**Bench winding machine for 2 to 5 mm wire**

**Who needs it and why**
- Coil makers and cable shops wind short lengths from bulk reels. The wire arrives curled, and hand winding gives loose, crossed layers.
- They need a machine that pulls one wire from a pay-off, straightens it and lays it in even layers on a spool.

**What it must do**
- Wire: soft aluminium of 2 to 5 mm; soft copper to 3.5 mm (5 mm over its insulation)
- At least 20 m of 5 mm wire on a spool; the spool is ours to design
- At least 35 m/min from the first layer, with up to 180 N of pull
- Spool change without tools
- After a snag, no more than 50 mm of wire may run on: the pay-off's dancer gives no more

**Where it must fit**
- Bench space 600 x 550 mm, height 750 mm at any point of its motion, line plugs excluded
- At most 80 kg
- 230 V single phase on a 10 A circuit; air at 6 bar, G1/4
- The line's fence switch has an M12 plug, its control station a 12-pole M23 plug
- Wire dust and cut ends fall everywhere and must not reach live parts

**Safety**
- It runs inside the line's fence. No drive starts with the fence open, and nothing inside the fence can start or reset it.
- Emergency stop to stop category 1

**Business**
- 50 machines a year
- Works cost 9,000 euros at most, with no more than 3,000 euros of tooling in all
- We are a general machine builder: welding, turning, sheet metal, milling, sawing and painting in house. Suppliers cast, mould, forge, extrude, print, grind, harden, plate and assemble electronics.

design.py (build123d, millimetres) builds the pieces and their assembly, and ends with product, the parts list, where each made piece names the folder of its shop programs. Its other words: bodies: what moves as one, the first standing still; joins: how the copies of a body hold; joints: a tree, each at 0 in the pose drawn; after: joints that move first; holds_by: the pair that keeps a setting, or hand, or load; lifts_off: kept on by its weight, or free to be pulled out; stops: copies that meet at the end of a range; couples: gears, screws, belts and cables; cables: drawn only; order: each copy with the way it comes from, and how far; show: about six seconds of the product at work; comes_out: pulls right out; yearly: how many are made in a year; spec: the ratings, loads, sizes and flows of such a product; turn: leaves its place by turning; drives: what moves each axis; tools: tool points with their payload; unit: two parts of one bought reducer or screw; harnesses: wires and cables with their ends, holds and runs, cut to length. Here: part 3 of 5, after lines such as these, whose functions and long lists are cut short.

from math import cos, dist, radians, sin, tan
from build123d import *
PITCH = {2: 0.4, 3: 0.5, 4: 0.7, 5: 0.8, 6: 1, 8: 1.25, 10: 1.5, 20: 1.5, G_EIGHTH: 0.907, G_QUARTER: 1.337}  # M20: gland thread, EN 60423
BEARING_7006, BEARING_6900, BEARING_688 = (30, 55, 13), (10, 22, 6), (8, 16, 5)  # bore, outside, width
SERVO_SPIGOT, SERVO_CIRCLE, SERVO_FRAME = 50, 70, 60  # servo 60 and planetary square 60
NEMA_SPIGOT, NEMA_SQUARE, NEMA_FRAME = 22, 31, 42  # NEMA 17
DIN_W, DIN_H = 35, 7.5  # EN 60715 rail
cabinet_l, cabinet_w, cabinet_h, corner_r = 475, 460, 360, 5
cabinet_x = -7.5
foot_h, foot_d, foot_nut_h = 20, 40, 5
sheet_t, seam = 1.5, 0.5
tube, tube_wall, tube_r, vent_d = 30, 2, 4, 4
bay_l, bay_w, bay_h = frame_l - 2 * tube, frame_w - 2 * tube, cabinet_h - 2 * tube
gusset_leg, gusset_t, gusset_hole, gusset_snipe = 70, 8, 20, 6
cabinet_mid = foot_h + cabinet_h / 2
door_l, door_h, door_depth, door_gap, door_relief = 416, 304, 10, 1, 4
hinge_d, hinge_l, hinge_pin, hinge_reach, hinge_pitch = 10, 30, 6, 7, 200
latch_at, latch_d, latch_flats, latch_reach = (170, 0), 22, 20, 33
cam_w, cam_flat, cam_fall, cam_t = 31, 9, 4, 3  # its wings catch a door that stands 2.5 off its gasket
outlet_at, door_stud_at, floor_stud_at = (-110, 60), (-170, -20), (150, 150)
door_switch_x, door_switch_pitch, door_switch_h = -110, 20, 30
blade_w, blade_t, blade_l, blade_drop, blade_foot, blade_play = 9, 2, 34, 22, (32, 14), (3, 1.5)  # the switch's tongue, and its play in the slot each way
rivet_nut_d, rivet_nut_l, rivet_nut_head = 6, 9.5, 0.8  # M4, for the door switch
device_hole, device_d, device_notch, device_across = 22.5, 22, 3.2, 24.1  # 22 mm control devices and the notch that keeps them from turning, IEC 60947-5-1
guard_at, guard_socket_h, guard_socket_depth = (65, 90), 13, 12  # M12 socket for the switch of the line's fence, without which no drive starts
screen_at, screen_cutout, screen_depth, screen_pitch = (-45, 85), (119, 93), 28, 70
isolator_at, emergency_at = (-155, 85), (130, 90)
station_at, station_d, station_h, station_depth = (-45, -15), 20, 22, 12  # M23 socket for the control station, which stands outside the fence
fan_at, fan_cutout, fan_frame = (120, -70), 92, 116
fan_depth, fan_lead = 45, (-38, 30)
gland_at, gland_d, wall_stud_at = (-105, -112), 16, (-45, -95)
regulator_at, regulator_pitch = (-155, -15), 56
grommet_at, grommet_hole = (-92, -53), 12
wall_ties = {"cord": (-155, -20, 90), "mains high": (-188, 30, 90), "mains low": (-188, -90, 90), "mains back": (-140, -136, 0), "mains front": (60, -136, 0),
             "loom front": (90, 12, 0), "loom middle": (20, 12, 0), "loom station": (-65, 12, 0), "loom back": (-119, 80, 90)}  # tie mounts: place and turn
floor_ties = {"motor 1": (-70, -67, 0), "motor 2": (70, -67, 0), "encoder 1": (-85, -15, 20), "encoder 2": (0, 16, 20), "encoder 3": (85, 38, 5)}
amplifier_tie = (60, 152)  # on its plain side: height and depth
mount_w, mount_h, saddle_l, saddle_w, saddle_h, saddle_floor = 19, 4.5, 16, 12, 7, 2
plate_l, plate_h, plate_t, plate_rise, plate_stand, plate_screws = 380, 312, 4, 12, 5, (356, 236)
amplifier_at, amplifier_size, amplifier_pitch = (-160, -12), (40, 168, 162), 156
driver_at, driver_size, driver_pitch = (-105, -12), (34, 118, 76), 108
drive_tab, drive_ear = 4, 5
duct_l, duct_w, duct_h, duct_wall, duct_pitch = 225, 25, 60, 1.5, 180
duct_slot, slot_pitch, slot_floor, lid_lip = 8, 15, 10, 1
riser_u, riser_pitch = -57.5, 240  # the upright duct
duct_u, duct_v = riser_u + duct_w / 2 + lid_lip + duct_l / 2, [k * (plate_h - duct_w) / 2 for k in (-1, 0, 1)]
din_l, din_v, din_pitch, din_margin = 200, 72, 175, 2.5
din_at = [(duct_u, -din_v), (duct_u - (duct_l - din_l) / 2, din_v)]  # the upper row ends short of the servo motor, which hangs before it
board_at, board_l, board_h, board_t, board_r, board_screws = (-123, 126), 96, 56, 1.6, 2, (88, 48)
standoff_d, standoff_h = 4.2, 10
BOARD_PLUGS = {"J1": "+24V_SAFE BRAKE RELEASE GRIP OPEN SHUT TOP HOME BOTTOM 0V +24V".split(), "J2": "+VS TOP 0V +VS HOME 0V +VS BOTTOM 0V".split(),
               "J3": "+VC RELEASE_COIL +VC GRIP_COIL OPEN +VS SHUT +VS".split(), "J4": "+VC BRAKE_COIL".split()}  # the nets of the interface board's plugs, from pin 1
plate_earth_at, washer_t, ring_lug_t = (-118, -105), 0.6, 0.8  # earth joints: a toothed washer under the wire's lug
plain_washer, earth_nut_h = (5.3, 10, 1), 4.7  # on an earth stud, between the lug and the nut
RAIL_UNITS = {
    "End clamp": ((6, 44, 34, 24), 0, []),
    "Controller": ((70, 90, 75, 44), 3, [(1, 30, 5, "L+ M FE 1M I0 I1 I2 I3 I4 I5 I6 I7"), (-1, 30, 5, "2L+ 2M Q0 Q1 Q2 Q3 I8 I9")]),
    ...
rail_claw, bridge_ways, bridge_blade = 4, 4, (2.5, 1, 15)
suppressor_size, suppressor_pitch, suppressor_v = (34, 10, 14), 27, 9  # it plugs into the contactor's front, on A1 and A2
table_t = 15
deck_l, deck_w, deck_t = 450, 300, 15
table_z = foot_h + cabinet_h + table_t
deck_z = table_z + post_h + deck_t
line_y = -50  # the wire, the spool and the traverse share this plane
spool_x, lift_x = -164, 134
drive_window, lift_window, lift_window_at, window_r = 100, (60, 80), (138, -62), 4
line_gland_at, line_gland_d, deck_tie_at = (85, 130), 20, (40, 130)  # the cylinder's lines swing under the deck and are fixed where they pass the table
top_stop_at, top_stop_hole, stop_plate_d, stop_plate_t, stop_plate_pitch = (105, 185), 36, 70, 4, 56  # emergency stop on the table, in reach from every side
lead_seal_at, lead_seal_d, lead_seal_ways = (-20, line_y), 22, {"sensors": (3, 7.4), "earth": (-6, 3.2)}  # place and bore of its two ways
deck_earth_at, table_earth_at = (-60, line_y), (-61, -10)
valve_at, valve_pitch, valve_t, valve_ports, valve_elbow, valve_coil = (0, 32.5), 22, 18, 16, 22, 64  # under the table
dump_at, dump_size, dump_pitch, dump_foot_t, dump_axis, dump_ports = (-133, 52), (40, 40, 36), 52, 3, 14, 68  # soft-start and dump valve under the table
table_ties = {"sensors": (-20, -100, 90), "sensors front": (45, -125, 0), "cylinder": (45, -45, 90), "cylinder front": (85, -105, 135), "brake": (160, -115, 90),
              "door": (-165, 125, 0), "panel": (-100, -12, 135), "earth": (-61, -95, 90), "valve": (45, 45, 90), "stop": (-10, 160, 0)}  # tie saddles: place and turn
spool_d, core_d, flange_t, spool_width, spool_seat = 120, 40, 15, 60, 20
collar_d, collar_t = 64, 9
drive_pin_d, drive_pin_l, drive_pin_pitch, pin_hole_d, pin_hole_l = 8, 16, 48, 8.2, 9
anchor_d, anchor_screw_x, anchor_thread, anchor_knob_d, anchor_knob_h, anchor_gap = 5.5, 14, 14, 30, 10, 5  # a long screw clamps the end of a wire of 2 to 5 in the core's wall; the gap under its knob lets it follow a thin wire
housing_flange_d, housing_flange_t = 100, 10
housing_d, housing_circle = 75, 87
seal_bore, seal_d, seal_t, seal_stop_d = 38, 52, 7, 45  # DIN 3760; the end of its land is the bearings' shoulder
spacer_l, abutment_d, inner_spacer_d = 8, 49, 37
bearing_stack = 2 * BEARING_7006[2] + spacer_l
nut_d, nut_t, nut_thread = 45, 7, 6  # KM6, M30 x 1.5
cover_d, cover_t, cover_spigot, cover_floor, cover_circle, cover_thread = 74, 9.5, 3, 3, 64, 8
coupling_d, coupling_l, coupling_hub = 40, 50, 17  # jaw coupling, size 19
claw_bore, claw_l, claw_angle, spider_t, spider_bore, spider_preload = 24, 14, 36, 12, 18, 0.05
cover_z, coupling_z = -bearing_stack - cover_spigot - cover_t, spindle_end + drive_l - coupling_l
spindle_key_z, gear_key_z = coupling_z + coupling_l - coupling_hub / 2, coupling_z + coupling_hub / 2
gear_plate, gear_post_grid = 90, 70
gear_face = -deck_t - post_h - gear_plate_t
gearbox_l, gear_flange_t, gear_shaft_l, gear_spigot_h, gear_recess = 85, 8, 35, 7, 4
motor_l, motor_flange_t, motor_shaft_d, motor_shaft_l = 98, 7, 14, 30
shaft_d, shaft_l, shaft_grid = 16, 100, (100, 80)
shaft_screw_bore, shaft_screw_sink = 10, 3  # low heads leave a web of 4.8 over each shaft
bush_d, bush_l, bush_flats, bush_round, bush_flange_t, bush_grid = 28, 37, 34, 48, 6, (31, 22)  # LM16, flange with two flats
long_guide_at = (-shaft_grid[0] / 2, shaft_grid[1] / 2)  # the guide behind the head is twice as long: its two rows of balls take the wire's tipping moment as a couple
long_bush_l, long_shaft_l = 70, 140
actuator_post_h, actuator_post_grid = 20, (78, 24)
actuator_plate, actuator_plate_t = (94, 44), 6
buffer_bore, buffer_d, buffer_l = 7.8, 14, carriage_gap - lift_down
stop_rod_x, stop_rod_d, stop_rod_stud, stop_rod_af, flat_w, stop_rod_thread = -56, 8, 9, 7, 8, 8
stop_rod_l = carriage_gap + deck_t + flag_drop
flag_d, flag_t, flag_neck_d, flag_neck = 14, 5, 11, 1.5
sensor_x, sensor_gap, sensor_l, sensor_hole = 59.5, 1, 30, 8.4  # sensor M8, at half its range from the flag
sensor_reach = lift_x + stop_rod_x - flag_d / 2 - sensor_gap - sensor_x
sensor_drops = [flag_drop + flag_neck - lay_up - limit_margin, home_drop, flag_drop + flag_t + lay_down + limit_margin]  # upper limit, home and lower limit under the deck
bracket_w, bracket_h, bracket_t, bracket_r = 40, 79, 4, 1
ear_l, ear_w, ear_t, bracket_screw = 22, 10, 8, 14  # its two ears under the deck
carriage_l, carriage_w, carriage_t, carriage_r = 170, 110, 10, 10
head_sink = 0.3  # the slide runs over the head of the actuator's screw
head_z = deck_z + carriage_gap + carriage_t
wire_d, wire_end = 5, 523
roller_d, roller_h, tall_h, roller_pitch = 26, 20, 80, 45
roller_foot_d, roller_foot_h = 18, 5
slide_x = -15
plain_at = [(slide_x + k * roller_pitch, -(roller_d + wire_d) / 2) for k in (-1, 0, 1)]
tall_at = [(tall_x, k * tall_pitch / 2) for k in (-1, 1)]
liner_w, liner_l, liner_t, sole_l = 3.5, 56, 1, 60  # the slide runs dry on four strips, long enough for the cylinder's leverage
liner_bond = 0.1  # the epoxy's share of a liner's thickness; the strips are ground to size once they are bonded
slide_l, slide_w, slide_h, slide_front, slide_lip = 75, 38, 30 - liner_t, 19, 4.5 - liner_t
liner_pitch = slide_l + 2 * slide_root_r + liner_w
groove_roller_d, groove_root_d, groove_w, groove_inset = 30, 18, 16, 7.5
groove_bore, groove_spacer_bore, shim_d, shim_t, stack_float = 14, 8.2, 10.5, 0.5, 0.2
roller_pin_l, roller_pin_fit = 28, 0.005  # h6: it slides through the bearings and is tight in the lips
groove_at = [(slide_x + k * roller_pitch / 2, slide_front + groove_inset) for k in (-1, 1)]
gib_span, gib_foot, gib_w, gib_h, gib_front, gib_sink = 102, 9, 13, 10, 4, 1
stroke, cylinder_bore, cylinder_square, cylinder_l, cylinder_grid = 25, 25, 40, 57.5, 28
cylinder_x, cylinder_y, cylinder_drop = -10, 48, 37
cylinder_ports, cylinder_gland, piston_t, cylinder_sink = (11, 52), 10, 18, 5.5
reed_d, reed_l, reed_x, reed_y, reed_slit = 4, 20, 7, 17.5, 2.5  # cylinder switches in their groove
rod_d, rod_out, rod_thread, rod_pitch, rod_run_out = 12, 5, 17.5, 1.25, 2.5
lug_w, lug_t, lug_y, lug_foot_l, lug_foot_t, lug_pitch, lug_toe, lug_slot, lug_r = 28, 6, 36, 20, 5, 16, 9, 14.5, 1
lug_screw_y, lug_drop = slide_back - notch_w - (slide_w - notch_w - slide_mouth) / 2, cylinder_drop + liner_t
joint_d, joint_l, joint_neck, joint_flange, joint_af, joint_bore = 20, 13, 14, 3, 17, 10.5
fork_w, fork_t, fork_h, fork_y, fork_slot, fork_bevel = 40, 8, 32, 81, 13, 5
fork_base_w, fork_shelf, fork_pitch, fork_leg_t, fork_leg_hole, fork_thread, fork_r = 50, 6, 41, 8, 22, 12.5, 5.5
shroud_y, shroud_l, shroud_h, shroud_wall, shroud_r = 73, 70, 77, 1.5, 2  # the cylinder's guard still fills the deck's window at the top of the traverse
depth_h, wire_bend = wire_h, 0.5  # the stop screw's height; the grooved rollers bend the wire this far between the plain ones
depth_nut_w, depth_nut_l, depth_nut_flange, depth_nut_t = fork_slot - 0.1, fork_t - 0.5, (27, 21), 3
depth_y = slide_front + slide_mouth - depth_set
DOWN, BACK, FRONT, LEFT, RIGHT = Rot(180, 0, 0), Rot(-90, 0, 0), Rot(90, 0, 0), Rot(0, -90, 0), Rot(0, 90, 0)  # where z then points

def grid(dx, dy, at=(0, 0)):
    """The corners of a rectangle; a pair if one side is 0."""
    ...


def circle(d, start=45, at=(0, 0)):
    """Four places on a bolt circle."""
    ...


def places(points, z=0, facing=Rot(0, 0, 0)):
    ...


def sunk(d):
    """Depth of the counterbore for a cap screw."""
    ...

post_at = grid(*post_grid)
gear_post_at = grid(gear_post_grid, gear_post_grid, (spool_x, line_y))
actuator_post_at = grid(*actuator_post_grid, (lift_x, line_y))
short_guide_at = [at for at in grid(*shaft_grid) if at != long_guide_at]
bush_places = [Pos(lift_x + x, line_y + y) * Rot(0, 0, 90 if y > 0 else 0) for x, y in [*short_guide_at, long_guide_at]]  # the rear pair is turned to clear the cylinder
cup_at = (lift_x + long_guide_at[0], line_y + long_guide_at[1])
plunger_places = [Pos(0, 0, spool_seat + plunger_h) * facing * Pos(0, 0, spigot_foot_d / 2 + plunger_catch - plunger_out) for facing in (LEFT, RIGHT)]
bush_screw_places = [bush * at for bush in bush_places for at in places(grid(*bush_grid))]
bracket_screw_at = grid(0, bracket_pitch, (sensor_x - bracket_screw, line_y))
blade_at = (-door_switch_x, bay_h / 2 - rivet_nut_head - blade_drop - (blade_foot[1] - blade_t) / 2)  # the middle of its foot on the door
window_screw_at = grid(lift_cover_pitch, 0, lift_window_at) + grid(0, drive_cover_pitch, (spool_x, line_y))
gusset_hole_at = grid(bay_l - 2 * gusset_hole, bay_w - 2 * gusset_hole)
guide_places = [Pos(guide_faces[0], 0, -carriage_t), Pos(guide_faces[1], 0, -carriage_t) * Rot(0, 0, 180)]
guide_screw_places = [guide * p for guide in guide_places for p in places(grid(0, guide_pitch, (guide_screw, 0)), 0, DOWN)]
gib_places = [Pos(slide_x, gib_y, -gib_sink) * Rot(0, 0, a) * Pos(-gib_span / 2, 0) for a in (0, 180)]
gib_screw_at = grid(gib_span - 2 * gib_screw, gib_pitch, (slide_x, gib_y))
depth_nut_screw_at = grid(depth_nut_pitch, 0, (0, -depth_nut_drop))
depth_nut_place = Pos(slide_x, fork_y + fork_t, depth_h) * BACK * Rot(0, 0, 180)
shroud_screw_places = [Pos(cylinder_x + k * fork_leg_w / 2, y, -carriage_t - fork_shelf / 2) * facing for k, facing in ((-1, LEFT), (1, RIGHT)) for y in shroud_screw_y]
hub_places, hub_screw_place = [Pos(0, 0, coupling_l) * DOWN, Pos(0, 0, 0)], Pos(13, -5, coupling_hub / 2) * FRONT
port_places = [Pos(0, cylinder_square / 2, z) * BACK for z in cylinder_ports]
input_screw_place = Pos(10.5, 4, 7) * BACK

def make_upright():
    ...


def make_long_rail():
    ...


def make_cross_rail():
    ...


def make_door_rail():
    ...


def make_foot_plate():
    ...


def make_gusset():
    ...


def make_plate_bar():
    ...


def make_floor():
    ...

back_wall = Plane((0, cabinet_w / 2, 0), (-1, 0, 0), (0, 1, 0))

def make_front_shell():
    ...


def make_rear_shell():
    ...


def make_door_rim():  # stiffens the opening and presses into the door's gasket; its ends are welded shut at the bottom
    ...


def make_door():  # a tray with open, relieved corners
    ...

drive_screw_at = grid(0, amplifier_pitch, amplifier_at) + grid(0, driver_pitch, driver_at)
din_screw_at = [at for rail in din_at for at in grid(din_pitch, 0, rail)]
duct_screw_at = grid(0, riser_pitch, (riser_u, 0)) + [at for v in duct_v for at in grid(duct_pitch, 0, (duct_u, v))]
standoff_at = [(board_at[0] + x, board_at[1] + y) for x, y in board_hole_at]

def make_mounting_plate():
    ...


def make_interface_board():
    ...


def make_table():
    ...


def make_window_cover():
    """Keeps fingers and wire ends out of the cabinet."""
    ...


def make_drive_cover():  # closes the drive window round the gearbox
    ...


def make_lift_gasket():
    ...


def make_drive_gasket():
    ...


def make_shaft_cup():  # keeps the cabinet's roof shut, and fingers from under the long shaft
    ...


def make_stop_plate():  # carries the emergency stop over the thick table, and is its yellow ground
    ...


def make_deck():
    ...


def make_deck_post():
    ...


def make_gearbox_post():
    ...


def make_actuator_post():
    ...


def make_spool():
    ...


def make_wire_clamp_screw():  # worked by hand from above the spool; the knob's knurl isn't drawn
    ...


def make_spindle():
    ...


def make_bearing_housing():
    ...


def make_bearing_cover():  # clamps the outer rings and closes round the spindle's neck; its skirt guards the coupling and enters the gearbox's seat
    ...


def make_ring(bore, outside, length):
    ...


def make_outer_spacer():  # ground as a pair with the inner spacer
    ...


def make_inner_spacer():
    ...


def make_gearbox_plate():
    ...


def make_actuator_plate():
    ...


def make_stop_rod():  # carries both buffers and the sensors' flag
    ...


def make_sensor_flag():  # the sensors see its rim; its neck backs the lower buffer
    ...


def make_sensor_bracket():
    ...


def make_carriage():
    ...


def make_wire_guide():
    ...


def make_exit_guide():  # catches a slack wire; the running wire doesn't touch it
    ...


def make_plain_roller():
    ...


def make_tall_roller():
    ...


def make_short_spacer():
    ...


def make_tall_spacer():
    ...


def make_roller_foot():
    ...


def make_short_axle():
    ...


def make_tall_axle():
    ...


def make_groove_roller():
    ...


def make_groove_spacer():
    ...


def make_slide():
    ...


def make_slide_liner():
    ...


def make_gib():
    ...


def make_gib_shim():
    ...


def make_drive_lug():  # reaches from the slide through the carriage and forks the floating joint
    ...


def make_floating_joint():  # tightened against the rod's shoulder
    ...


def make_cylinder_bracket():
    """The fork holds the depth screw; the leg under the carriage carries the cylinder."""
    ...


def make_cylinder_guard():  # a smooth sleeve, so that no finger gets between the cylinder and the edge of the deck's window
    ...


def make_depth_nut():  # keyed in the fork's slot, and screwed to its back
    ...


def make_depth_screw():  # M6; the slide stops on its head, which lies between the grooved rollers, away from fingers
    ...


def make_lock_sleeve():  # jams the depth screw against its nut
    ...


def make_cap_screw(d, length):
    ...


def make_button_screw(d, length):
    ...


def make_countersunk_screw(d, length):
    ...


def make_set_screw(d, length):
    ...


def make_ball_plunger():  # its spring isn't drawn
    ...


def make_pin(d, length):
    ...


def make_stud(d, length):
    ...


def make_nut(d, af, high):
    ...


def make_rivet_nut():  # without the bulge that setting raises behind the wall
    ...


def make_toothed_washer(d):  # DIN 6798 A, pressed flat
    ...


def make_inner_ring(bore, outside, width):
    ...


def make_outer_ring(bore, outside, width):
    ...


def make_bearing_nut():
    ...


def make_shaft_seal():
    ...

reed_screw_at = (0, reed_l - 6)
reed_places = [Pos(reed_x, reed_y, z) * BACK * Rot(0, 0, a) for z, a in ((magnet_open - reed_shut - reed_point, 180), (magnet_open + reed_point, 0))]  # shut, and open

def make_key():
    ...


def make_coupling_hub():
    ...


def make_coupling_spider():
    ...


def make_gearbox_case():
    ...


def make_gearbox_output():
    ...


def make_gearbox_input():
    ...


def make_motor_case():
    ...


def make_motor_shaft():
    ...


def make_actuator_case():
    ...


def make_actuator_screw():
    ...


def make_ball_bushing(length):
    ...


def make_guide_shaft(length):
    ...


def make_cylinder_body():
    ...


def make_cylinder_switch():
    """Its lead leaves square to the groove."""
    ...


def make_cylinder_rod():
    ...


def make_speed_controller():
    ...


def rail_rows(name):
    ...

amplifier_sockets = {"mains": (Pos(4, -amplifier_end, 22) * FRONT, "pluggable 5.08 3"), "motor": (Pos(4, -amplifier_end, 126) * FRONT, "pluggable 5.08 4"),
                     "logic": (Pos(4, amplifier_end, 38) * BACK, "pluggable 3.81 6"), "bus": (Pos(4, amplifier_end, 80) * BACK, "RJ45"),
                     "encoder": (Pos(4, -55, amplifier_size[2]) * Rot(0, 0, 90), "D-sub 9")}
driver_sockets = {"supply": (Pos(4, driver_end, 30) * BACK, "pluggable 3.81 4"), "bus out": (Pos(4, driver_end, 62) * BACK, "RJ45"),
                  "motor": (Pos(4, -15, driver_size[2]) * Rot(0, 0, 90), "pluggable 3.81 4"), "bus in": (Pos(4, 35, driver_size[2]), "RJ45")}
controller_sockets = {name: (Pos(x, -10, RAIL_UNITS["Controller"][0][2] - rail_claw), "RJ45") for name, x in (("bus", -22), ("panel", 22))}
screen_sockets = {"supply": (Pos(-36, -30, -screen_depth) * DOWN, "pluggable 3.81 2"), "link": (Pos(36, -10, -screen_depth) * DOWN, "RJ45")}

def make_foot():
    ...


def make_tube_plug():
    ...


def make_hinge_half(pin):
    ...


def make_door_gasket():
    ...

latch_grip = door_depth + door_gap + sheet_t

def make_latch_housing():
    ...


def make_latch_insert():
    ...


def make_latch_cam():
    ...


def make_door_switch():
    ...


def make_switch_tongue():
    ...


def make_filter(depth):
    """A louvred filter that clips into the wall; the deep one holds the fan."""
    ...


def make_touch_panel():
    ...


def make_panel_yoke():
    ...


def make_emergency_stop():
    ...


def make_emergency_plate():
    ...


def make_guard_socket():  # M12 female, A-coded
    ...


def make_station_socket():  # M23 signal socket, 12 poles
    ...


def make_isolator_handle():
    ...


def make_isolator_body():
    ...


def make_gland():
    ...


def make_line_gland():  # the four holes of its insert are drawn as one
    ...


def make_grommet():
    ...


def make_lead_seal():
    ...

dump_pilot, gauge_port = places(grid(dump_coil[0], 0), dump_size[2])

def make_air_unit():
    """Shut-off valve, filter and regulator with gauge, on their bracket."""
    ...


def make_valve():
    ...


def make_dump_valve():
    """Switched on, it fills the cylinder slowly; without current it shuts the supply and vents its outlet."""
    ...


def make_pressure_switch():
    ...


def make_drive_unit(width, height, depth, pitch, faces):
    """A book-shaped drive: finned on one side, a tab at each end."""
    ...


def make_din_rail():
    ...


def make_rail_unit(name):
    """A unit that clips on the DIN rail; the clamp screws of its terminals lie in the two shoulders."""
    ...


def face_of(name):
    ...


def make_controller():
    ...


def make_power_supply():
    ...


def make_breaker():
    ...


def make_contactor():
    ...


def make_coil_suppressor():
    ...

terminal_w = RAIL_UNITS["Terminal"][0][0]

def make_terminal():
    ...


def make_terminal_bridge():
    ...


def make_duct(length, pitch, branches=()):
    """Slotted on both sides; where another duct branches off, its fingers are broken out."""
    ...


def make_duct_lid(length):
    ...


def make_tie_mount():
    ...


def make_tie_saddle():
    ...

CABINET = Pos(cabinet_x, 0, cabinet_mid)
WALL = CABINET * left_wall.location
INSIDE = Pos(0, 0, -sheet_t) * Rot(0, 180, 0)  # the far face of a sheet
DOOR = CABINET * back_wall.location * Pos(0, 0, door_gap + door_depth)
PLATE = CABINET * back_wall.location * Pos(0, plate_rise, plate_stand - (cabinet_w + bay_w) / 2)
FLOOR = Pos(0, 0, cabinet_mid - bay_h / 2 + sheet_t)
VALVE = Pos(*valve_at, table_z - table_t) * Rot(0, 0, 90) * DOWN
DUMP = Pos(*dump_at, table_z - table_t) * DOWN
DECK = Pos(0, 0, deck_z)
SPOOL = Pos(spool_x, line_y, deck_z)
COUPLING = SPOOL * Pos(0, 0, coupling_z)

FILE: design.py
GEARBOX = SPOOL * Pos(0, 0, gear_face)
MOTOR = GEARBOX * Pos(0, 0, -gearbox_l)
ACTUATOR = Pos(lift_x, line_y, deck_z - deck_t - actuator_post_h - actuator_plate_t)
SENSORS = Pos(sensor_x, line_y, deck_z - deck_t)
HEAD = Pos(lift_x, line_y, head_z)
FLAG = HEAD * Pos(stop_rod_x, 0, -carriage_t - stop_rod_l - flag_t)
CYLINDER = HEAD * Pos(cylinder_x, cylinder_y, -cylinder_drop) * BACK
FORK = HEAD * Pos(slide_x, fork_y, depth_h)
SLIDE = HEAD * Pos(slide_x, slide_front, liner_t)
TOP_STOP = Pos(*top_stop_at, table_z + stop_plate_t)
DOOR_SWITCH = CABINET * Pos(door_switch_x, (bay_w + tube) / 2, bay_h / 2 - rivet_nut_head)
hinge_x, hinge_y = cabinet_x + door_l / 2 + hinge_reach, cabinet_w / 2 + hinge_reach
hinge_places = [Pos(hinge_x, hinge_y, cabinet_mid + k * hinge_pitch / 2) for k in (-1, 1)]
corner_places = [CABINET * Pos(i * bay_l / 2, j * bay_w / 2) * Rot(0, 0, a) for i, j, a in ((-1, -1, 0), (1, -1, 90), (1, 1, 180), (-1, 1, 270))]
rail_x, rail_y, rail_z = (bay_l + tube) / 2, (bay_w + tube) / 2, (bay_h + tube) / 2
bearing_6900_places = [HEAD * Pos(x, y, roller_foot_h + z) for points, h in ((plain_at, roller_h), (tall_at, tall_h)) for x, y in points for z in (0, h - BEARING_6900[2])]
bearing_688_places = [HEAD * Pos(x, y, roller_foot_h + z) for x, y in groove_at for z in (0, roller_h - BEARING_688[2])]
bearing_7006_places = [SPOOL * Pos(0, 0, z) for z in (-BEARING_7006[2], -bearing_stack)]
stud_places = [WALL * Pos(*wall_stud_at) * DOWN, DOOR * Pos(*door_stud_at) * DOWN, FLOOR * Pos(cabinet_x, 0) * Pos(*floor_stud_at, -sheet_t)]
lug_stack = washer_t + ring_lug_t + plain_washer[2]
stud_faces = [*[at * Pos(0, 0, sheet_t) for at in stud_places], stud_places[0] * Pos(0, 0, sheet_t + lug_stack + earth_nut_h)]  # the cord's lug lies lowest, under a nut of its own
earth_screw_places = [PLATE * Pos(*plate_earth_at), DECK * Pos(*deck_earth_at, -deck_t) * DOWN, Pos(*table_earth_at, table_z - table_t) * DOWN]
sensor_places = [SENSORS * Pos(sensor_reach, 0, -drop) * LEFT for drop in sensor_drops]
mount_places = {**{name: WALL * Pos(u, v) * Rot(0, 0, a) * INSIDE for name, (u, v, a) in wall_ties.items()},
                **{name: FLOOR * Pos(x, y) * Rot(0, 0, a) for name, (x, y, a) in floor_ties.items()},
                "actuator": PLATE * Pos(*amplifier_at) * Pos(amplifier_size[0] / 2, *amplifier_tie) * RIGHT * Rot(0, 0, 90)}
saddle_places = {**{name: Pos(x, y, table_z - table_t) * Rot(0, 0, a) * DOWN for name, (x, y, a) in table_ties.items()}, "deck": DECK * Pos(*deck_tie_at, -deck_t) * DOWN}


def copies(name, count):
    return [f"{name}-{k + 1}" for k in range(count)]


def one(*names):
    return [f"{name}-1" for name in names]


def kind(copy):
    return copy.rpartition("-")[0]


def row(at, units):
    """Units side by side on a DIN rail, from its end at the upright duct."""
    widths = [RAIL_UNITS[kind(copy)][0][0] for copy in units]
    return {copy: PLATE * Pos(*at) * Pos(din_margin - din_l / 2 + sum(widths[:k]) + widths[k] / 2, 0, DIN_H) for k, copy in enumerate(units)}


# 24 V above, mains below. Terminals 1 to 4: +24 V, 5 to 8: 0 V, 9 and 10: 24 V behind a delayed and the instant contact of the safety relay, 11 and 12: L and N behind the breaker
terminals = copies("Terminal", 12)
upper_units = ["End clamp-3", *one("Controller", "Safety relay"), "Fuse terminal-1", *terminals[:10], "End clamp-4"]
lower_units = ["End clamp-1", "Power supply-1", "End clamp-5", *one("Breaker", "Contactor"), *terminals[10:], *copies("Earth terminal", 3), "End clamp-2"]
rail_places = row(din_at[0], lower_units) | row(din_at[1], upper_units)

if __name__ == "__main__":
    def each(piece, origin, spots):
        return [origin * spot * piece for spot in spots]

    WORLD = Pos(0, 0, 0)
    m4x6, m5_nut, roller_foot = make_button_screw(4, 6), make_nut(5, 8, earth_nut_h), make_roller_foot()
    assembly = Compound(children=[
        *each(make_upright(), CABINET, places(grid(2 * rail_x, 2 * rail_y), -cabinet_h / 2)),  # Upright
        *each(make_long_rail(), CABINET, [Pos(0, y, z) * RIGHT for y, z in grid(2 * rail_y, 2 * rail_z)[:3]]),  # Long rail
        CABINET * Pos(0, rail_y, rail_z) * RIGHT * make_door_rail(),  # Door rail-1
        *each(make_cross_rail(), CABINET, [Pos(x, 0, z) * Rot(0, 0, 90) * RIGHT for x, z in grid(2 * rail_x, 2 * rail_z)]),  # Cross rail
        *each(make_foot_plate(), Pos(0, 0, -cabinet_h / 2), corner_places),  # Foot plate
        *each(make_gusset(), Pos(0, 0, cabinet_h / 2 - gusset_t), corner_places),  # Gusset
        *each(make_plate_bar(), PLATE, places(grid(plate_screws[0], 0, (0, -plate_rise)), -plate_t)),  # Plate bar
        CABINET * Pos(0, 0, -bay_h / 2) * make_floor(),  # Floor-1
        CABINET * make_front_shell(),  # Front shell-1
        CABINET * make_rear_shell(),  # Rear shell-1
        CABINET * back_wall.location * make_door_rim(),  # Door rim-1
        *each(make_tube_plug(), CABINET, places(grid(2 * rail_x, 2 * rail_y), -cabinet_h / 2)),  # Tube plug
        *each(make_foot(), Pos(cabinet_x, 0), places(gusset_hole_at)),  # Foot
        *each(make_nut(10, 16, foot_nut_h), Pos(cabinet_x, 0), places(gusset_hole_at, foot_h - foot_nut_h)),  # Foot nut

        DOOR * make_door(),  # Door-1
        DOOR * Pos(0, 0, -sheet_t) * make_door_gasket(),  # Door gasket-1
        *each(make_hinge_half(pin=True), WORLD, [at * Rot(0, 0, -90) for at in hinge_places]),  # Hinge pin half
        *each(make_hinge_half(pin=False), WORLD, [at * Rot(0, 0, 180) for at in hinge_places]),  # Hinge eye half
        DOOR * Pos(*latch_at) * make_latch_housing(),  # Latch housing-1
        DOOR * Pos(*latch_at) * make_latch_insert(),  # Latch insert-1
        DOOR * Pos(*latch_at) * INSIDE * make_nut(latch_d, 27, 4),  # Latch nut-1
        DOOR * Pos(*latch_at, -latch_grip) * make_latch_cam(),  # Latch cam-1
        DOOR * Pos(*latch_at, -latch_grip - cam_t) * DOWN * make_button_screw(4, 8),  # Latch screw-1
        DOOR * Pos(*outlet_at) * make_filter(12),  # Outlet filter-1
        *each(make_rivet_nut(), DOOR_SWITCH, places(grid(door_switch_pitch, 0))),  # Rivet nut
        DOOR_SWITCH * make_door_switch(),  # Door switch-1
        *each(make_cap_screw(4, 40), DOOR_SWITCH, places(grid(door_switch_pitch, 0), -door_switch_h, DOWN)),  # Door switch screw
        DOOR * Pos(*blade_at) * INSIDE * make_switch_tongue(),  # Switch tongue-1
        *each(make_button_screw(4, 8), DOOR, places(grid(door_switch_pitch, 0, blade_at))),  # Tongue screw
        *each(make_nut(4, 7, 3.2), DOOR, places(grid(door_switch_pitch, 0, blade_at), -blade_t, INSIDE)),  # Tongue nut

        WALL * Pos(*screen_at) * make_touch_panel(),  # Touch panel-1
        WALL * Pos(*screen_at) * INSIDE * make_panel_yoke(),  # Panel yoke-1
        *each(make_button_screw(4, 8), WALL, places(grid(0, screen_pitch, screen_at), -screen_depth, INSIDE)),  # Yoke screw
        WALL * Pos(*station_at) * make_station_socket(),  # Station socket-1
        WALL * Pos(*station_at) * INSIDE * make_nut(station_d, 24, 4),  # Station nut-1
        WALL * Pos(*emergency_at) * make_emergency_plate(),  # Emergency plate-1
        *each(make_emergency_stop(), WORLD, [WALL * Pos(*emergency_at, 1), TOP_STOP]),  # Emergency stop
        *each(make_nut(device_d, 25, 4), WORLD, [WALL * Pos(*emergency_at) * INSIDE, TOP_STOP * Pos(0, 0, -stop_plate_t) * DOWN]),  # Button nut
        WALL * Pos(*isolator_at) * make_isolator_handle(),  # Main switch handle-1
        WALL * Pos(*isolator_at, -sheet_t) * make_isolator_body(),  # Main switch-1
        WALL * Pos(*fan_at) * make_filter(fan_depth),  # Filter fan-1
        WALL * Pos(*gland_at) * make_gland(),  # Mains gland-1
        WALL * Pos(*guard_at) * make_guard_socket(),  # Guard socket-1
        *each(make_nut(gland_d, 22, 5), WALL, places([gland_at, guard_at], 0, INSIDE)),  # Gland nut
        *each(make_stud(5, 20), WORLD, stud_places),  # Earth stud
        *each(make_toothed_washer(5), WORLD, stud_faces),  # Stud washer
        *each(make_ring(*plain_washer), WORLD, [at * Pos(0, 0, washer_t + ring_lug_t) for at in stud_faces]),  # Lug washer
        *each(m5_nut, WORLD, [at * Pos(0, 0, lug_stack) for at in stud_faces]),  # Earth nut
        WALL * Pos(*regulator_at) * make_air_unit(),  # Filter regulator-1
        *each(make_button_screw(5, 10), WALL, places(grid(regulator_pitch, 0, regulator_at), 2)),  # Regulator screw
        *each(m5_nut, WALL, places(grid(regulator_pitch, 0, regulator_at), 0, INSIDE)),  # Regulator nut
        WALL * Pos(*grommet_at) * make_grommet(),  # Hose grommet-1
        *each(make_tie_mount(), WORLD, mount_places.values()),  # Tie mount

        PLATE * make_mounting_plate(),  # Mounting plate-1
        *each(make_cap_screw(5, 10), PLATE, places(grid(*plate_screws))),  # Plate screw
        PLATE * Pos(*amplifier_at) * make_drive_unit(*amplifier_size, amplifier_pitch, amplifier_sockets),  # Servo amplifier-1
        PLATE * Pos(*driver_at) * make_drive_unit(*driver_size, driver_pitch, driver_sockets),  # Stepper driver-1
        *each(make_cap_screw(4, 8), PLATE, places(drive_screw_at, drive_tab)),  # Amplifier screw
        *each(make_din_rail(), PLATE, places(din_at)),  # DIN rail
        *each(m4x6, PLATE, places(din_screw_at, 1)),  # Rail screw
        *each(make_duct(duct_l, duct_pitch), PLATE, [Pos(duct_u, v) for v in duct_v]),  # Duct
        PLATE * Pos(riser_u, 0) * Rot(0, 0, 90) * make_duct(plate_h, riser_pitch, duct_v),  # Riser duct-1
        *each(m4x6, PLATE, places(duct_screw_at, duct_wall)),  # Duct screw
        *each(make_duct_lid(duct_l), PLATE, [Pos(duct_u, v, duct_h + duct_wall) for v in duct_v]),  # Duct lid
        *each(make_duct_lid(plate_h / 2), PLATE, places(grid(0, plate_h / 2, (riser_u, 0)), duct_h + duct_wall, Rot(0, 0, 90))),  # Riser lid
        *each(make_rail_unit("End clamp"), WORLD, [rail_places[copy] for copy in copies("End clamp", 5)]),  # End clamp
        rail_places["Power supply-1"] * make_power_supply(),  # Power supply-1
        rail_places["Safety relay-1"] * make_rail_unit("Safety relay"),  # Safety relay-1
        rail_places["Controller-1"] * make_controller(),  # Controller-1
        rail_places["Contactor-1"] * make_contactor(),  # Contactor-1
        rail_places["Contactor-1"] * face_of("Contactor") * Pos(0, suppressor_v) * make_coil_suppressor(),  # Coil suppressor-1
        rail_places["Breaker-1"] * make_breaker(),  # Breaker-1
        rail_places["Fuse terminal-1"] * make_rail_unit("Fuse terminal"),  # Fuse terminal-1
        *each(make_terminal(), WORLD, [rail_places[copy] for copy in terminals]),  # Terminal
        *each(make_terminal_bridge(), WORLD, [rail_places[copy] * face_of("Terminal") * Pos((bridge_ways - 1) * terminal_w / 2, 0) for copy in terminals[:8:bridge_ways]]),  # Terminal bridge
        *each(make_rail_unit("Earth terminal"), WORLD, [rail_places[copy] for copy in copies("Earth terminal", 3)]),  # Earth terminal
        *each(make_ring(3, standoff_d, standoff_h), PLATE, places(standoff_at, -plate_t)),  # Standoff
        PLATE * Pos(*board_at, standoff_h - plate_t) * make_interface_board(),  # Interface board-1
        *each(make_button_screw(3, 6), PLATE, places(standoff_at, standoff_h - plate_t + board_t)),  # Board screw
        *each(make_toothed_washer(4), WORLD, earth_screw_places),  # Screw washer
        *each(make_button_screw(4, 8), WORLD, [at * Pos(0, 0, washer_t + ring_lug_t) for at in earth_screw_places]),  # Earth screw

        Pos(0, 0, table_z) * make_table(),  # Table-1
        *each(make_cap_screw(6, 14), CABINET, places(gusset_hole_at, cabinet_h / 2 - gusset_t, DOWN)),  # Table screw
        Pos(*line_gland_at, table_z) * make_line_gland(),  # Line gland-1
        TOP_STOP * make_stop_plate(),  # Stop plate-1
        *each(make_button_screw(4, 10), TOP_STOP, places(grid(stop_plate_pitch, 0))),  # Stop plate screw
        Pos(*lead_seal_at, table_z) * make_lead_seal(),  # Lead grommet-1
        Pos(*cup_at, table_z) * make_shaft_cup(),  # Shaft cup-1
        Pos(*lift_window_at, table_z - table_t) * make_window_cover(),  # Window cover-1
        Pos(spool_x, line_y, table_z - table_t) * make_drive_cover(),  # Drive cover-1
        Pos(lift_x, line_y, table_z - table_t) * make_lift_gasket(),  # Lift gasket-1
        Pos(spool_x, line_y, table_z - table_t) * make_drive_gasket(),  # Drive gasket-1
        *each(make_button_screw(4, 8), WORLD, places(window_screw_at, table_z - table_t - sheet_t, DOWN)),  # Window cover screw
        VALVE * make_valve(),  # Solenoid valve-1
        *each(make_button_screw(3, 25), VALVE, places(grid(valve_pitch, 0), valve_t)),  # Valve screw
        DUMP * make_dump_valve(),  # Dump valve-1
        *each(make_button_screw(4, 10), DUMP, places(grid(0, dump_pitch), dump_foot_t)),  # Dump valve screw
        DUMP * gauge_port * make_pressure_switch(),  # Pressure switch-1
        *each(make_tie_saddle(), WORLD, saddle_places.values()),  # Tie saddle
        *each(make_button_screw(4, 8), WORLD, [at * Pos(0, 0, saddle_floor) for at in saddle_places.values()]),  # Saddle screw
        *each(make_deck_post(), WORLD, places(post_at, table_z, Rot(0, 0, 30))),  # Deck post
        DECK * make_deck(),  # Deck-1
        *each(make_cap_screw(8, 20), DECK, places(post_at, -sunk(8))),  # Deck screw

        SPOOL * make_bearing_housing(),  # Bearing housing-1
        *each(make_cap_screw(5, 16), SPOOL, places(circle(housing_circle, 0), housing_flange_t - sunk(5))),  # Housing screw
        SPOOL * Pos(0, 0, housing_flange_t - seal_t) * make_shaft_seal(),  # Shaft seal-1
        *each(make_outer_ring(*BEARING_7006), WORLD, bearing_7006_places),  # Spindle bearing outer
        *each(make_inner_ring(*BEARING_7006), WORLD, bearing_7006_places),  # Spindle bearing inner
        SPOOL * Pos(0, 0, -BEARING_7006[2] - spacer_l) * make_outer_spacer(),  # Outer spacer-1
        SPOOL * Pos(0, 0, -BEARING_7006[2] - spacer_l) * make_inner_spacer(),  # Inner spacer-1
        SPOOL * make_spindle(),  # Spindle-1
        *each(make_pin(drive_pin_d, drive_pin_l), SPOOL, places(grid(0, drive_pin_pitch), spool_seat - collar_t)),  # Drive pin
        *each(make_ball_plunger(), SPOOL, plunger_places),  # Ball plunger
        SPOOL * Pos(0, 0, -bearing_stack - nut_t) * make_bearing_nut(),  # Bearing nut-1

        SPOOL * Pos(0, 0, cover_z) * make_bearing_cover(),  # Bearing cover-1
        *each(make_cap_screw(4, 16), SPOOL, places(circle(cover_circle, 0), cover_z, DOWN)),  # Cover screw
        SPOOL * Pos(0, 0, spool_seat) * make_spool(),  # Spool-1
        SPOOL * Pos(anchor_screw_x, 0, spool_seat + spool_width + 2 * flange_t + anchor_gap) * make_wire_clamp_screw(),  # Wire clamp screw-1
        *each(make_coupling_hub(), COUPLING, hub_places),  # Coupling hub
        COUPLING * Pos(0, 0, (coupling_l - spider_t) / 2) * make_coupling_spider(),  # Coupling spider-1
        *each(make_key(), SPOOL, [Pos(0, 0, z) for z in (spindle_key_z, gear_key_z)]),  # Parallel key
        *each(make_cap_screw(5, 14), COUPLING, [at * hub_screw_place for at in hub_places]),  # Coupling screw
        *each(make_gearbox_post(), DECK, places(gear_post_at, -deck_t, DOWN * Rot(0, 0, 30))),  # Gearbox post
        GEARBOX * make_gearbox_plate(),  # Gearbox plate-1
        *each(make_cap_screw(5, 14), GEARBOX, places(grid(gear_post_grid, gear_post_grid), sunk(5), DOWN)),  # Gearbox plate screw
        GEARBOX * make_gearbox_case(),  # Gearbox case-1
        GEARBOX * make_gearbox_output(),  # Gearbox output-1
        MOTOR * Pos(0, 0, gear_recess) * make_gearbox_input(),  # Gearbox input-1
        MOTOR * Pos(0, 0, gear_recess) * input_screw_place * make_cap_screw(4, 10),  # Input screw-1
        *each(make_cap_screw(5, 14), GEARBOX, places(circle(SERVO_CIRCLE), -gear_flange_t, DOWN)),  # Gearbox screw
        MOTOR * make_motor_case(),  # Servo motor case-1
        MOTOR * make_motor_shaft(),  # Servo motor shaft-1
        *each(make_cap_screw(5, 16), MOTOR, places(circle(SERVO_CIRCLE), -motor_flange_t, DOWN)),  # Motor screw

        *each(make_ball_bushing(bush_l), DECK, bush_places[:-1]),  # Ball bushing
        DECK * bush_places[-1] * make_ball_bushing(long_bush_l),  # Long ball bushing-1
        *each(make_cap_screw(4, 12), DECK * Pos(0, 0, bush_flange_t - 4), bush_screw_places),  # Bushing screw
        *each(make_actuator_post(), DECK, places(actuator_post_at, -deck_t, DOWN * Rot(0, 0, 30))),  # Actuator post
        ACTUATOR * make_actuator_plate(),  # Actuator plate-1
        *each(make_cap_screw(5, 14), ACTUATOR, places(grid(*actuator_post_grid), 0, DOWN)),  # Actuator plate screw
        ACTUATOR * make_actuator_case(),  # Actuator case-1
        HEAD * Pos(0, 0, -carriage_t) * make_actuator_screw(),  # Actuator rod-1
        *each(make_cap_screw(3, 10), ACTUATOR, places(grid(NEMA_SQUARE, NEMA_SQUARE), actuator_plate_t)),  # Actuator screw
        HEAD * Pos(0, 0, -head_sink) * make_countersunk_screw(4, 16),  # Rod end screw-1
        HEAD * Pos(stop_rod_x, 0, -carriage_t) * make_stop_rod(),  # Stop rod-1
        FLAG * make_sensor_flag(),  # Sensor flag-1
        FLAG * DOWN * make_countersunk_screw(4, 10),  # Flag screw-1
        *each(make_ring(buffer_bore, buffer_d, buffer_l), HEAD, [Pos(stop_rod_x, 0, -carriage_t - z) for z in (buffer_l, stop_rod_l)]),  # Buffer
        SENSORS * make_sensor_bracket(),  # Sensor bracket-1
        *each(make_cap_screw(4, 16), DECK, places(bracket_screw_at, -deck_t - ear_t, DOWN)),  # Sensor bracket screw
        *each(make_stud(8, sensor_l), WORLD, sensor_places),  # Proximity sensor
        *each(make_nut(8, 13, 4), SENSORS, [Pos(x, 0, -drop) * way * Rot(0, 0, 30) for x, way in ((0, RIGHT), (-bracket_t, LEFT)) for drop in sensor_drops]),  # Sensor nut

        HEAD * make_carriage(),  # Carriage-1
        *each(make_guide_shaft(shaft_l), HEAD, places(short_guide_at, -carriage_t)),  # Guide shaft
        HEAD * Pos(*long_guide_at, -carriage_t) * make_guide_shaft(long_shaft_l),  # Long guide shaft-1
        *each(make_button_screw(5, 12), HEAD, places(grid(*shaft_grid), -shaft_screw_sink)),  # Shaft screw
        HEAD * guide_places[0] * make_exit_guide(),  # Exit guide-1
        HEAD * guide_places[1] * make_wire_guide(),  # Wire guide-1
        *each(make_countersunk_screw(4, 10), HEAD, guide_screw_places),  # Guide screw
        *each(roller_foot, HEAD, places(plain_at)),  # Roller foot
        *each(roller_foot, HEAD, places(tall_at)),  # Tall roller foot
        *each(make_plain_roller(), HEAD, places(plain_at, roller_foot_h)),  # Plain roller
        *each(make_tall_roller(), HEAD, places(tall_at, roller_foot_h)),  # Tall roller
        *each(make_outer_ring(*BEARING_6900), WORLD, bearing_6900_places),  # Roller bearing outer
        *each(make_inner_ring(*BEARING_6900), WORLD, bearing_6900_places),  # Roller bearing inner
        *each(make_short_spacer(), HEAD, places(plain_at, roller_foot_h + BEARING_6900[2])),  # Short spacer
        *each(make_tall_spacer(), HEAD, places(tall_at, roller_foot_h + BEARING_6900[2])),  # Tall spacer
        *each(make_short_axle(), HEAD, places(plain_at)),  # Short axle
        *each(make_tall_axle(), HEAD, places(tall_at)),  # Tall axle
        *each(make_gib_shim(), HEAD, gib_places),  # Gib shim
        *each(make_gib(), HEAD, gib_places),  # Gib
        *each(make_countersunk_screw(4, 16), HEAD, places(gib_screw_at, gib_h - gib_sink)),  # Gib screw
        SLIDE * make_slide(),  # Slide-1
        *each(make_slide_liner(), SLIDE, [Pos(x, sole_l - liner_l / 2, z) for z in (-liner_t, slide_lip + liner_bond) for x, _ in grid(liner_pitch, 0)]),  # Slide liner
        *each(make_groove_roller(), HEAD, places(groove_at, roller_foot_h)),  # Groove roller
        *each(make_outer_ring(*BEARING_688), WORLD, bearing_688_places),  # Groove bearing outer
        *each(make_inner_ring(*BEARING_688), WORLD, bearing_688_places),  # Groove bearing inner
        *each(make_groove_spacer(), HEAD, places(groove_at, roller_foot_h + BEARING_688[2])),  # Groove spacer
        *each(make_ring(BEARING_688[0] + 0.1, shim_d, shim_t), HEAD, [Pos(x, y, z) for x, y in groove_at for z in (roller_foot_h - shim_t, roller_foot_h + roller_h)]),  # Shim
        *each(make_pin(BEARING_688[0] - roller_pin_fit, roller_pin_l), HEAD, places(groove_at, liner_t + (slide_h - roller_pin_l) / 2)),  # Roller pin
        HEAD * Pos(cylinder_x, lug_y, liner_t) * make_drive_lug(),  # Drive lug-1
        *each(make_cap_screw(4, 10), HEAD, places(grid(lug_pitch, 0, (cylinder_x, lug_screw_y)), liner_t - lug_foot_t, DOWN)),  # Lug screw
        HEAD * make_cylinder_bracket(),  # Cylinder bracket-1
        *each(make_cap_screw(5, 40), HEAD, places(grid(fork_pitch, 0, (cylinder_x, fork_y + fork_t)), -carriage_t / 2, BACK)),  # Bracket screw
        CYLINDER * make_cylinder_body(),  # Cylinder body-1
        CYLINDER * make_cylinder_rod(),  # Cylinder rod-1
        *each(make_cap_screw(5, 60), CYLINDER, places(grid(cylinder_grid, cylinder_grid), cylinder_l - cylinder_sink)),  # Cylinder screw
        *each(make_speed_controller(), CYLINDER, port_places),  # Speed controller
        *each(make_cylinder_switch(), CYLINDER, reed_places),  # Cylinder switch
        *each(make_set_screw(2, reed_d), CYLINDER, [at * Pos(*reed_screw_at, reed_d / 2 + 0.15) for at in reed_places]),  # Switch screw
        CYLINDER * Pos(0, 0, -rod_out - joint_l) * make_floating_joint(),  # Floating joint-1
        HEAD * make_cylinder_guard(),  # Cylinder guard-1
        *each(make_button_screw(3, 6), HEAD, [at * Pos(0, 0, shroud_wall) for at in shroud_screw_places]),  # Guard screw
        HEAD * depth_nut_place * make_depth_nut(),  # Depth nut-1
        *each(make_cap_screw(3, 10), HEAD * depth_nut_place, places(depth_nut_screw_at, depth_nut_t)),  # Depth nut screw
        HEAD * Pos(slide_x, depth_y, depth_h) * FRONT * make_depth_screw(),  # Depth screw-1
        FORK * Pos(0, fork_t + depth_nut_t) * BACK * make_lock_sleeve(),  # Lock sleeve-1
    ])


# ---------------------------------------------------------------- product
def made(name, material, finish, **more):
    return {name: {"folder": name.lower().replace(" ", "_"), "material": material, "finish": finish, **more}}


def unit(what, finish, grams, **more):
    return {"bought": what, "finish": finish, "grams": grams, **more}


def threads(d, z0, z1, points=((0, 0),), male=False, pitch=None):
    return [{"male": male, "d": d, "pitch": pitch or PITCH[d], "from": [x, y, z0], "to": [x, y, z1]} for x, y in points]


def thread_at(d, start, end, *mouths):
    return [{"male": False, "d": d, "pitch": PITCH[d], "from": point(at * Pos(0, 0, -start)), "to": point(at * Pos(0, 0, -end))} for at in mouths]


def point(place):
    return [round(v, 3) for v in place.position]


def put(what, way=None, travel=40):
    step = {"put": [what] if isinstance(what, str) else what}
    return {**step, "from": way, "travel": travel} if way else step


def led(what, *path):
    return {**put(what), "path": list(path)}


def group(name, *steps):
    return {"group": name, "steps": list(steps)}


def earth_joint(k, way):
    return [put(f"{name}-{k}", way, 200) for name in ("Stud washer", "Lug washer", "Earth nut")]


def rings(bearing, k):
    return [f"{bearing} bearing outer-{k}", f"{bearing} bearing inner-{k}"]


XP, XN, YP, YN, ZP, ZN = [1, 0, 0], [-1, 0, 0], [0, 1, 0], [0, -1, 0], [0, 0, 1], [0, 0, -1]
S235, DC01, C45, FREE_CUTTING = "mild steel S235", "steel DC01", "steel C45", "free-cutting steel 11SMnPb30"
ALUMINIUM, GALVANISED, ROLLER_STEEL, SHAFT_STEEL = "aluminium 6061-T6", "galvanised steel DX51D", "bearing steel 100Cr6", "alloy steel 42CrMo4"
LINER, BRASS = "PTFE slideway liner", "brass C260"
DARK, BLACK, GREY, SATIN = "#404040 paint", "blackened steel", "#545454 steel", "#808080 steel"
SERVO = "AC servo motor 60 frame 230 V 400 W 1.27 Nm 3000 rpm with encoder"
REDUCER = "planetary gearbox 60 frame 10:1, shaft 16"
STEPPER = "stepper linear actuator 42 frame 24 V 1.5 A, through ball screw 8 x 2 x 180, 100 N, with power-off brake"
AIR_CYLINDER = "compact air cylinder 25 x 25, double acting, magnet piston, rubber cushions, rod M10x1.25"
HINGE, LATCH = "weld-on lift-off hinge 10 x 60", "quarter-turn latch 22, square key"
ANGULAR = "angular contact ball bearing 7006, 30 x 55 x 13, universally matched, light preload"

# Sleeve, inner spacer and place of each roller on the carriage
fixed_rollers = [*[(f"Plain roller-{k}", f"Short spacer-{k}", at) for k, at in enumerate(plain_at, 1)], *[(f"Tall roller-{k}", f"Tall spacer-{k}", at) for k, at in enumerate(tall_at, 1)]]
# Sleeve, bearing, number of its upper bearing, place and carrier of every roller
rollers = {sleeve.lower().replace("-", " "): (sleeve, *rest) for sleeve, *rest in [
    *[(sleeve, "Roller", 2 * k, at, "head") for k, (sleeve, _, at) in enumerate(fixed_rollers, 1)],
    *[(f"Groove roller-{k}", "Groove", 2 * k, at, "slide") for k, at in enumerate(groove_at, 1)]]}
frame_welds = {  # MIG; the shells and the floor are stitched from inside
    "Long rail-1": ["Upright-1", "Upright-3", "Foot plate-1", "Foot plate-2", "Floor-1"],
    "Long rail-2": ["Upright-1", "Upright-3", "Gusset-1", "Gusset-2", "Plate bar-1", "Plate bar-2"],
    "Long rail-3": ["Upright-2", "Upright-4", "Foot plate-3", "Foot plate-4", "Floor-1"],
    "Door rail-1": ["Upright-2", "Upright-4", "Gusset-3", "Gusset-4"],
    "Cross rail-1": ["Upright-1", "Upright-2", "Foot plate-1", "Foot plate-4", "Floor-1"],
    "Cross rail-2": ["Upright-1", "Upright-2", "Gusset-1", "Gusset-4"],
    "Cross rail-3": ["Upright-3", "Upright-4", "Foot plate-2", "Foot plate-3", "Floor-1"],
    "Cross rail-4": ["Upright-3", "Upright-4", "Gusset-2", "Gusset-3"],
    "Floor-1": copies("Plate bar", 2),
    "Front shell-1": ["Upright-1", "Upright-3", "Upright-4"],
    "Rear shell-1": ["Upright-1", "Upright-2", "Upright-4", "Door rim-1", *copies("Hinge pin half", 2)],
    "Door-1": copies("Hinge eye half", 2)}


def winding(turns, lift):
    wire = 360 * turns * (core_d + wire_d)
    return {"spool": 360 * turns, "traverse": lift, **{name: round(wire / roller_d if name.startswith("plain") else -wire / groove_root_d) for name in rollers if not name.startswith("tall")}}


# ---------------------------------------------------------------- wiring and hoses
def way(place, axis="z_dir"):
    return [round(v, 3) for v in getattr(Plane(place), axis)]


def end(copy, by, place, **more):
    return {"on": copy, "by": by, "at": point(place), "out": way(place), "row": way(place, "x_dir"), **more}


def plugs(copy, origin, faces):
    return {name: end(copy, by, origin * place, keyed="marked sleeve") for name, (place, by) in faces.items()}


def ferrules(copy, origin, pins):
    spots = {name: point(origin * at) for name, at in pins.items()}
    return {**end(copy, "ferrule", origin * next(iter(pins.values()))), "at": [round(sum(v) / len(v), 3) for v in zip(*spots.values())], "pins": spots}


def ring(copy, d, place, out):
    return {"on": copy, "by": f"ring M{d}", "at": point(place * Pos(0, 0, washer_t)), "out": out, "row": way(place)}


def ties(bundle, *names):
    """Cable ties round a bundle of this diameter, on the mounts and saddles of these names."""
    holds = {}
    for name in names:
        piece, spots, high = ("Tie mount", mount_places, mount_h) if name in mount_places else ("Tie saddle", saddle_places, saddle_h)
        holds[name] = {"tie": f"{piece}-{list(spots).index(name) + 1}", "at": point(spots[name] * Pos(0, 0, high + bundle / 2)), "along": way(spots[name], "x_dir")}
    return holds


def cable(what, d, start, stop, *cores):
    return {"kind": what, "d": d, "from": start, "to": stop, **({"cores": cores} if cores else {})}


def straight_through(nets, colours, amps):
    """Cores that have the same pin at both ends."""
    return [(net, str(k), str(k), colour, 0 if net == "PE" else amps) for k, (net, colour) in enumerate(zip(nets.split(), colours.split()), 1)]


def harness(name, ends, holds, runs, wires=(), cables=(), after="Deck screw-1"):
    return {"name": name, "after": after, "ends": ends, "holds": holds, "runs": runs, "wires": wires, "cables": cables}


def before(plug, distance):
    return tuple(at + distance * out for at, out in zip(plug["at"], plug["out"]))


def on_plate(u, v, depth):
    return tuple(point(PLATE * Pos(u, v, depth)))


TAGS = {"A1": "Controller-1", "K1": "Contactor-1", "K2": "Safety relay-1", "F1": "Breaker-1", "F2": "Fuse terminal-1", "G1": "Power supply-1",
        **{f"X{k}": copy for k, copy in enumerate(terminals, 1)}, **{f"PE{k}": copy for k, copy in enumerate(copies("Earth terminal", 3), 1)}}
rail_pins = {f"{tag}:{pin}": (copy, rail_places[copy] * at) for tag, copy in TAGS.items() for pins in rail_rows(kind(copy)) for pin, at in pins.items()}


def loom(name, depth, wire_size, ends, holds, ways, wires):
    """Single wires, dressed by hand. They lie in the ducts at this depth, and reach each terminal on the rails through the nearest slot.
    ways: the cover, and the points, holds and ends in turn, of all that lies outside the ducts.
    The mounting plate is wired on the bench; only the tails to walls, table and deck are tied and connected in the cabinet."""
    tail = {"after": "Deck screw-1"}
    ends = {name: spot if "board" in spot or spot["on"] in one("Servo amplifier", "Stepper driver", "Earth screw") else spot | tail for name, spot in ends.items()}
    holds, ways = {name: spot | tail for name, spot in holds.items()}, list(ways)
    for pin in [pin for wire in wires for pin in wire[1:3] if pin in rail_pins]:
        copy, place = rail_pins[pin]
        u, v, w = (PLATE.inverse() * place * Pos(0, 0, 5 + 1.2 * wire_size)).position
        duct, slot = min(duct_v, key=lambda level: abs(level - v)), duct_u + slot_pitch * round((u - duct_u) / slot_pitch)
        through, side = slot + (u - slot) * (duct_slot - wire_size - 1) / slot_pitch, 1 if v > duct else -1
        ends[pin] = end(copy, "ferrule", place)
        ways.append((None, pin, on_plate(u, v, w), on_plate(through, duct + side * (duct_w - duct_wall) / 2, (w + depth) / 2), on_plate(slot, duct, depth)))
    spots = {spot for _, *path in ways for spot in path if isinstance(spot, tuple)}
    ducts = {f"Duct-{k}": [spot for spot in spots if spot[1:] == on_plate(0, v, depth)[1:] and on_plate(duct_end, 0, 0)[0] <= spot[0] <= on_plate(riser_u, 0, 0)[0]]
             for k, v in enumerate(duct_v, 1)}
    ducts["Riser duct-1"] = [spot for spot in spots if spot[:2] == on_plate(riser_u, 0, depth)[:2]]
    links = {}
    for cover, *path in ways + [(None, *sorted(line)) for line in ducts.values()]:
        for a, b in zip(path, path[1:]):
            links.setdefault(a, {})[b] = links.setdefault(b, {})[a] = cover
    forks = [spot for spot, near in links.items() if spot in spots and (len(near) > 2 or len(set(near.values())) > 1)]
    names = {spot: spot for spot in links if spot not in spots} | {spot: f"fork {k}" for k, spot in enumerate(forks, 1)}
    holds |= {names[spot]: {"at": spot, "along": XP} for spot in forks}
    runs = []
    for start in names:
        for step, cover in links[start].items():
            path = [start, step]
            while path[-1] not in names:
                path.append(next(spot for spot in links[path[-1]] if spot != path[-2]))
            if names[start] < names[path[-1]]:
                run = {"via": [names.get(spot, spot) for spot in path], "dressed": True, **({"cover": cover} if cover else {})}
                runs.append(run | {"in": duct for duct, line in ducts.items() if set(path) <= set(line)})
    return harness(name, ends, holds, runs, [(net, *[f"{pin}.1" if pin in ends else pin for pin in (a, b)], *rest) for net, a, b, *rest in wires], after="Terminal bridge-2")


mains_amps, amplifier_amps = 5, 4.5
LIVE, NEUTRAL, EARTH = "1.5 mm2 black", "1.5 mm2 blue", "1.5 mm2 green-yellow"
PLUS, MINUS, SIGNAL = [f"0.5 mm2 600 V {colour}" for colour in ("red", "white", "violet")]  # insulated for the mains, with which they share the middle duct
amplifier = plugs("Servo amplifier-1", PLATE * Pos(*amplifier_at), amplifier_sockets)
driver = plugs("Stepper driver-1", PLATE * Pos(*driver_at), driver_sockets)
controller = plugs("Controller-1", rail_places["Controller-1"], controller_sockets)
screen = plugs("Touch panel-1", WALL * Pos(*screen_at), screen_sockets)
board = {ref: {"board": "Interface board-1", "ref": ref, "fitted_in_place": True} for ref in BOARD_PLUGS}
ISOLATOR, GLAND = WALL * Pos(*isolator_at, -sheet_t), WALL * Pos(*gland_at)
mains_depth, control_depth, duct_end = 20, 40, duct_u + duct_l / 2
loom_x = point(WALL)[0] + sheet_t + mount_h + 3  # looms along the control wall
station_y, station_z = -station_at[0], cabinet_mid + station_at[1]


def in_mains_duct(u, v):
    return on_plate(u, v, mains_depth)


def in_control_duct(u, v):
    return on_plate(u, v, control_depth)


def in_grommet(name, rise):
    """A point on the axis of one of its ways, so far above the table."""
    return lead_seal_at[0] + lead_seal_ways[name][0], line_y, table_z + rise
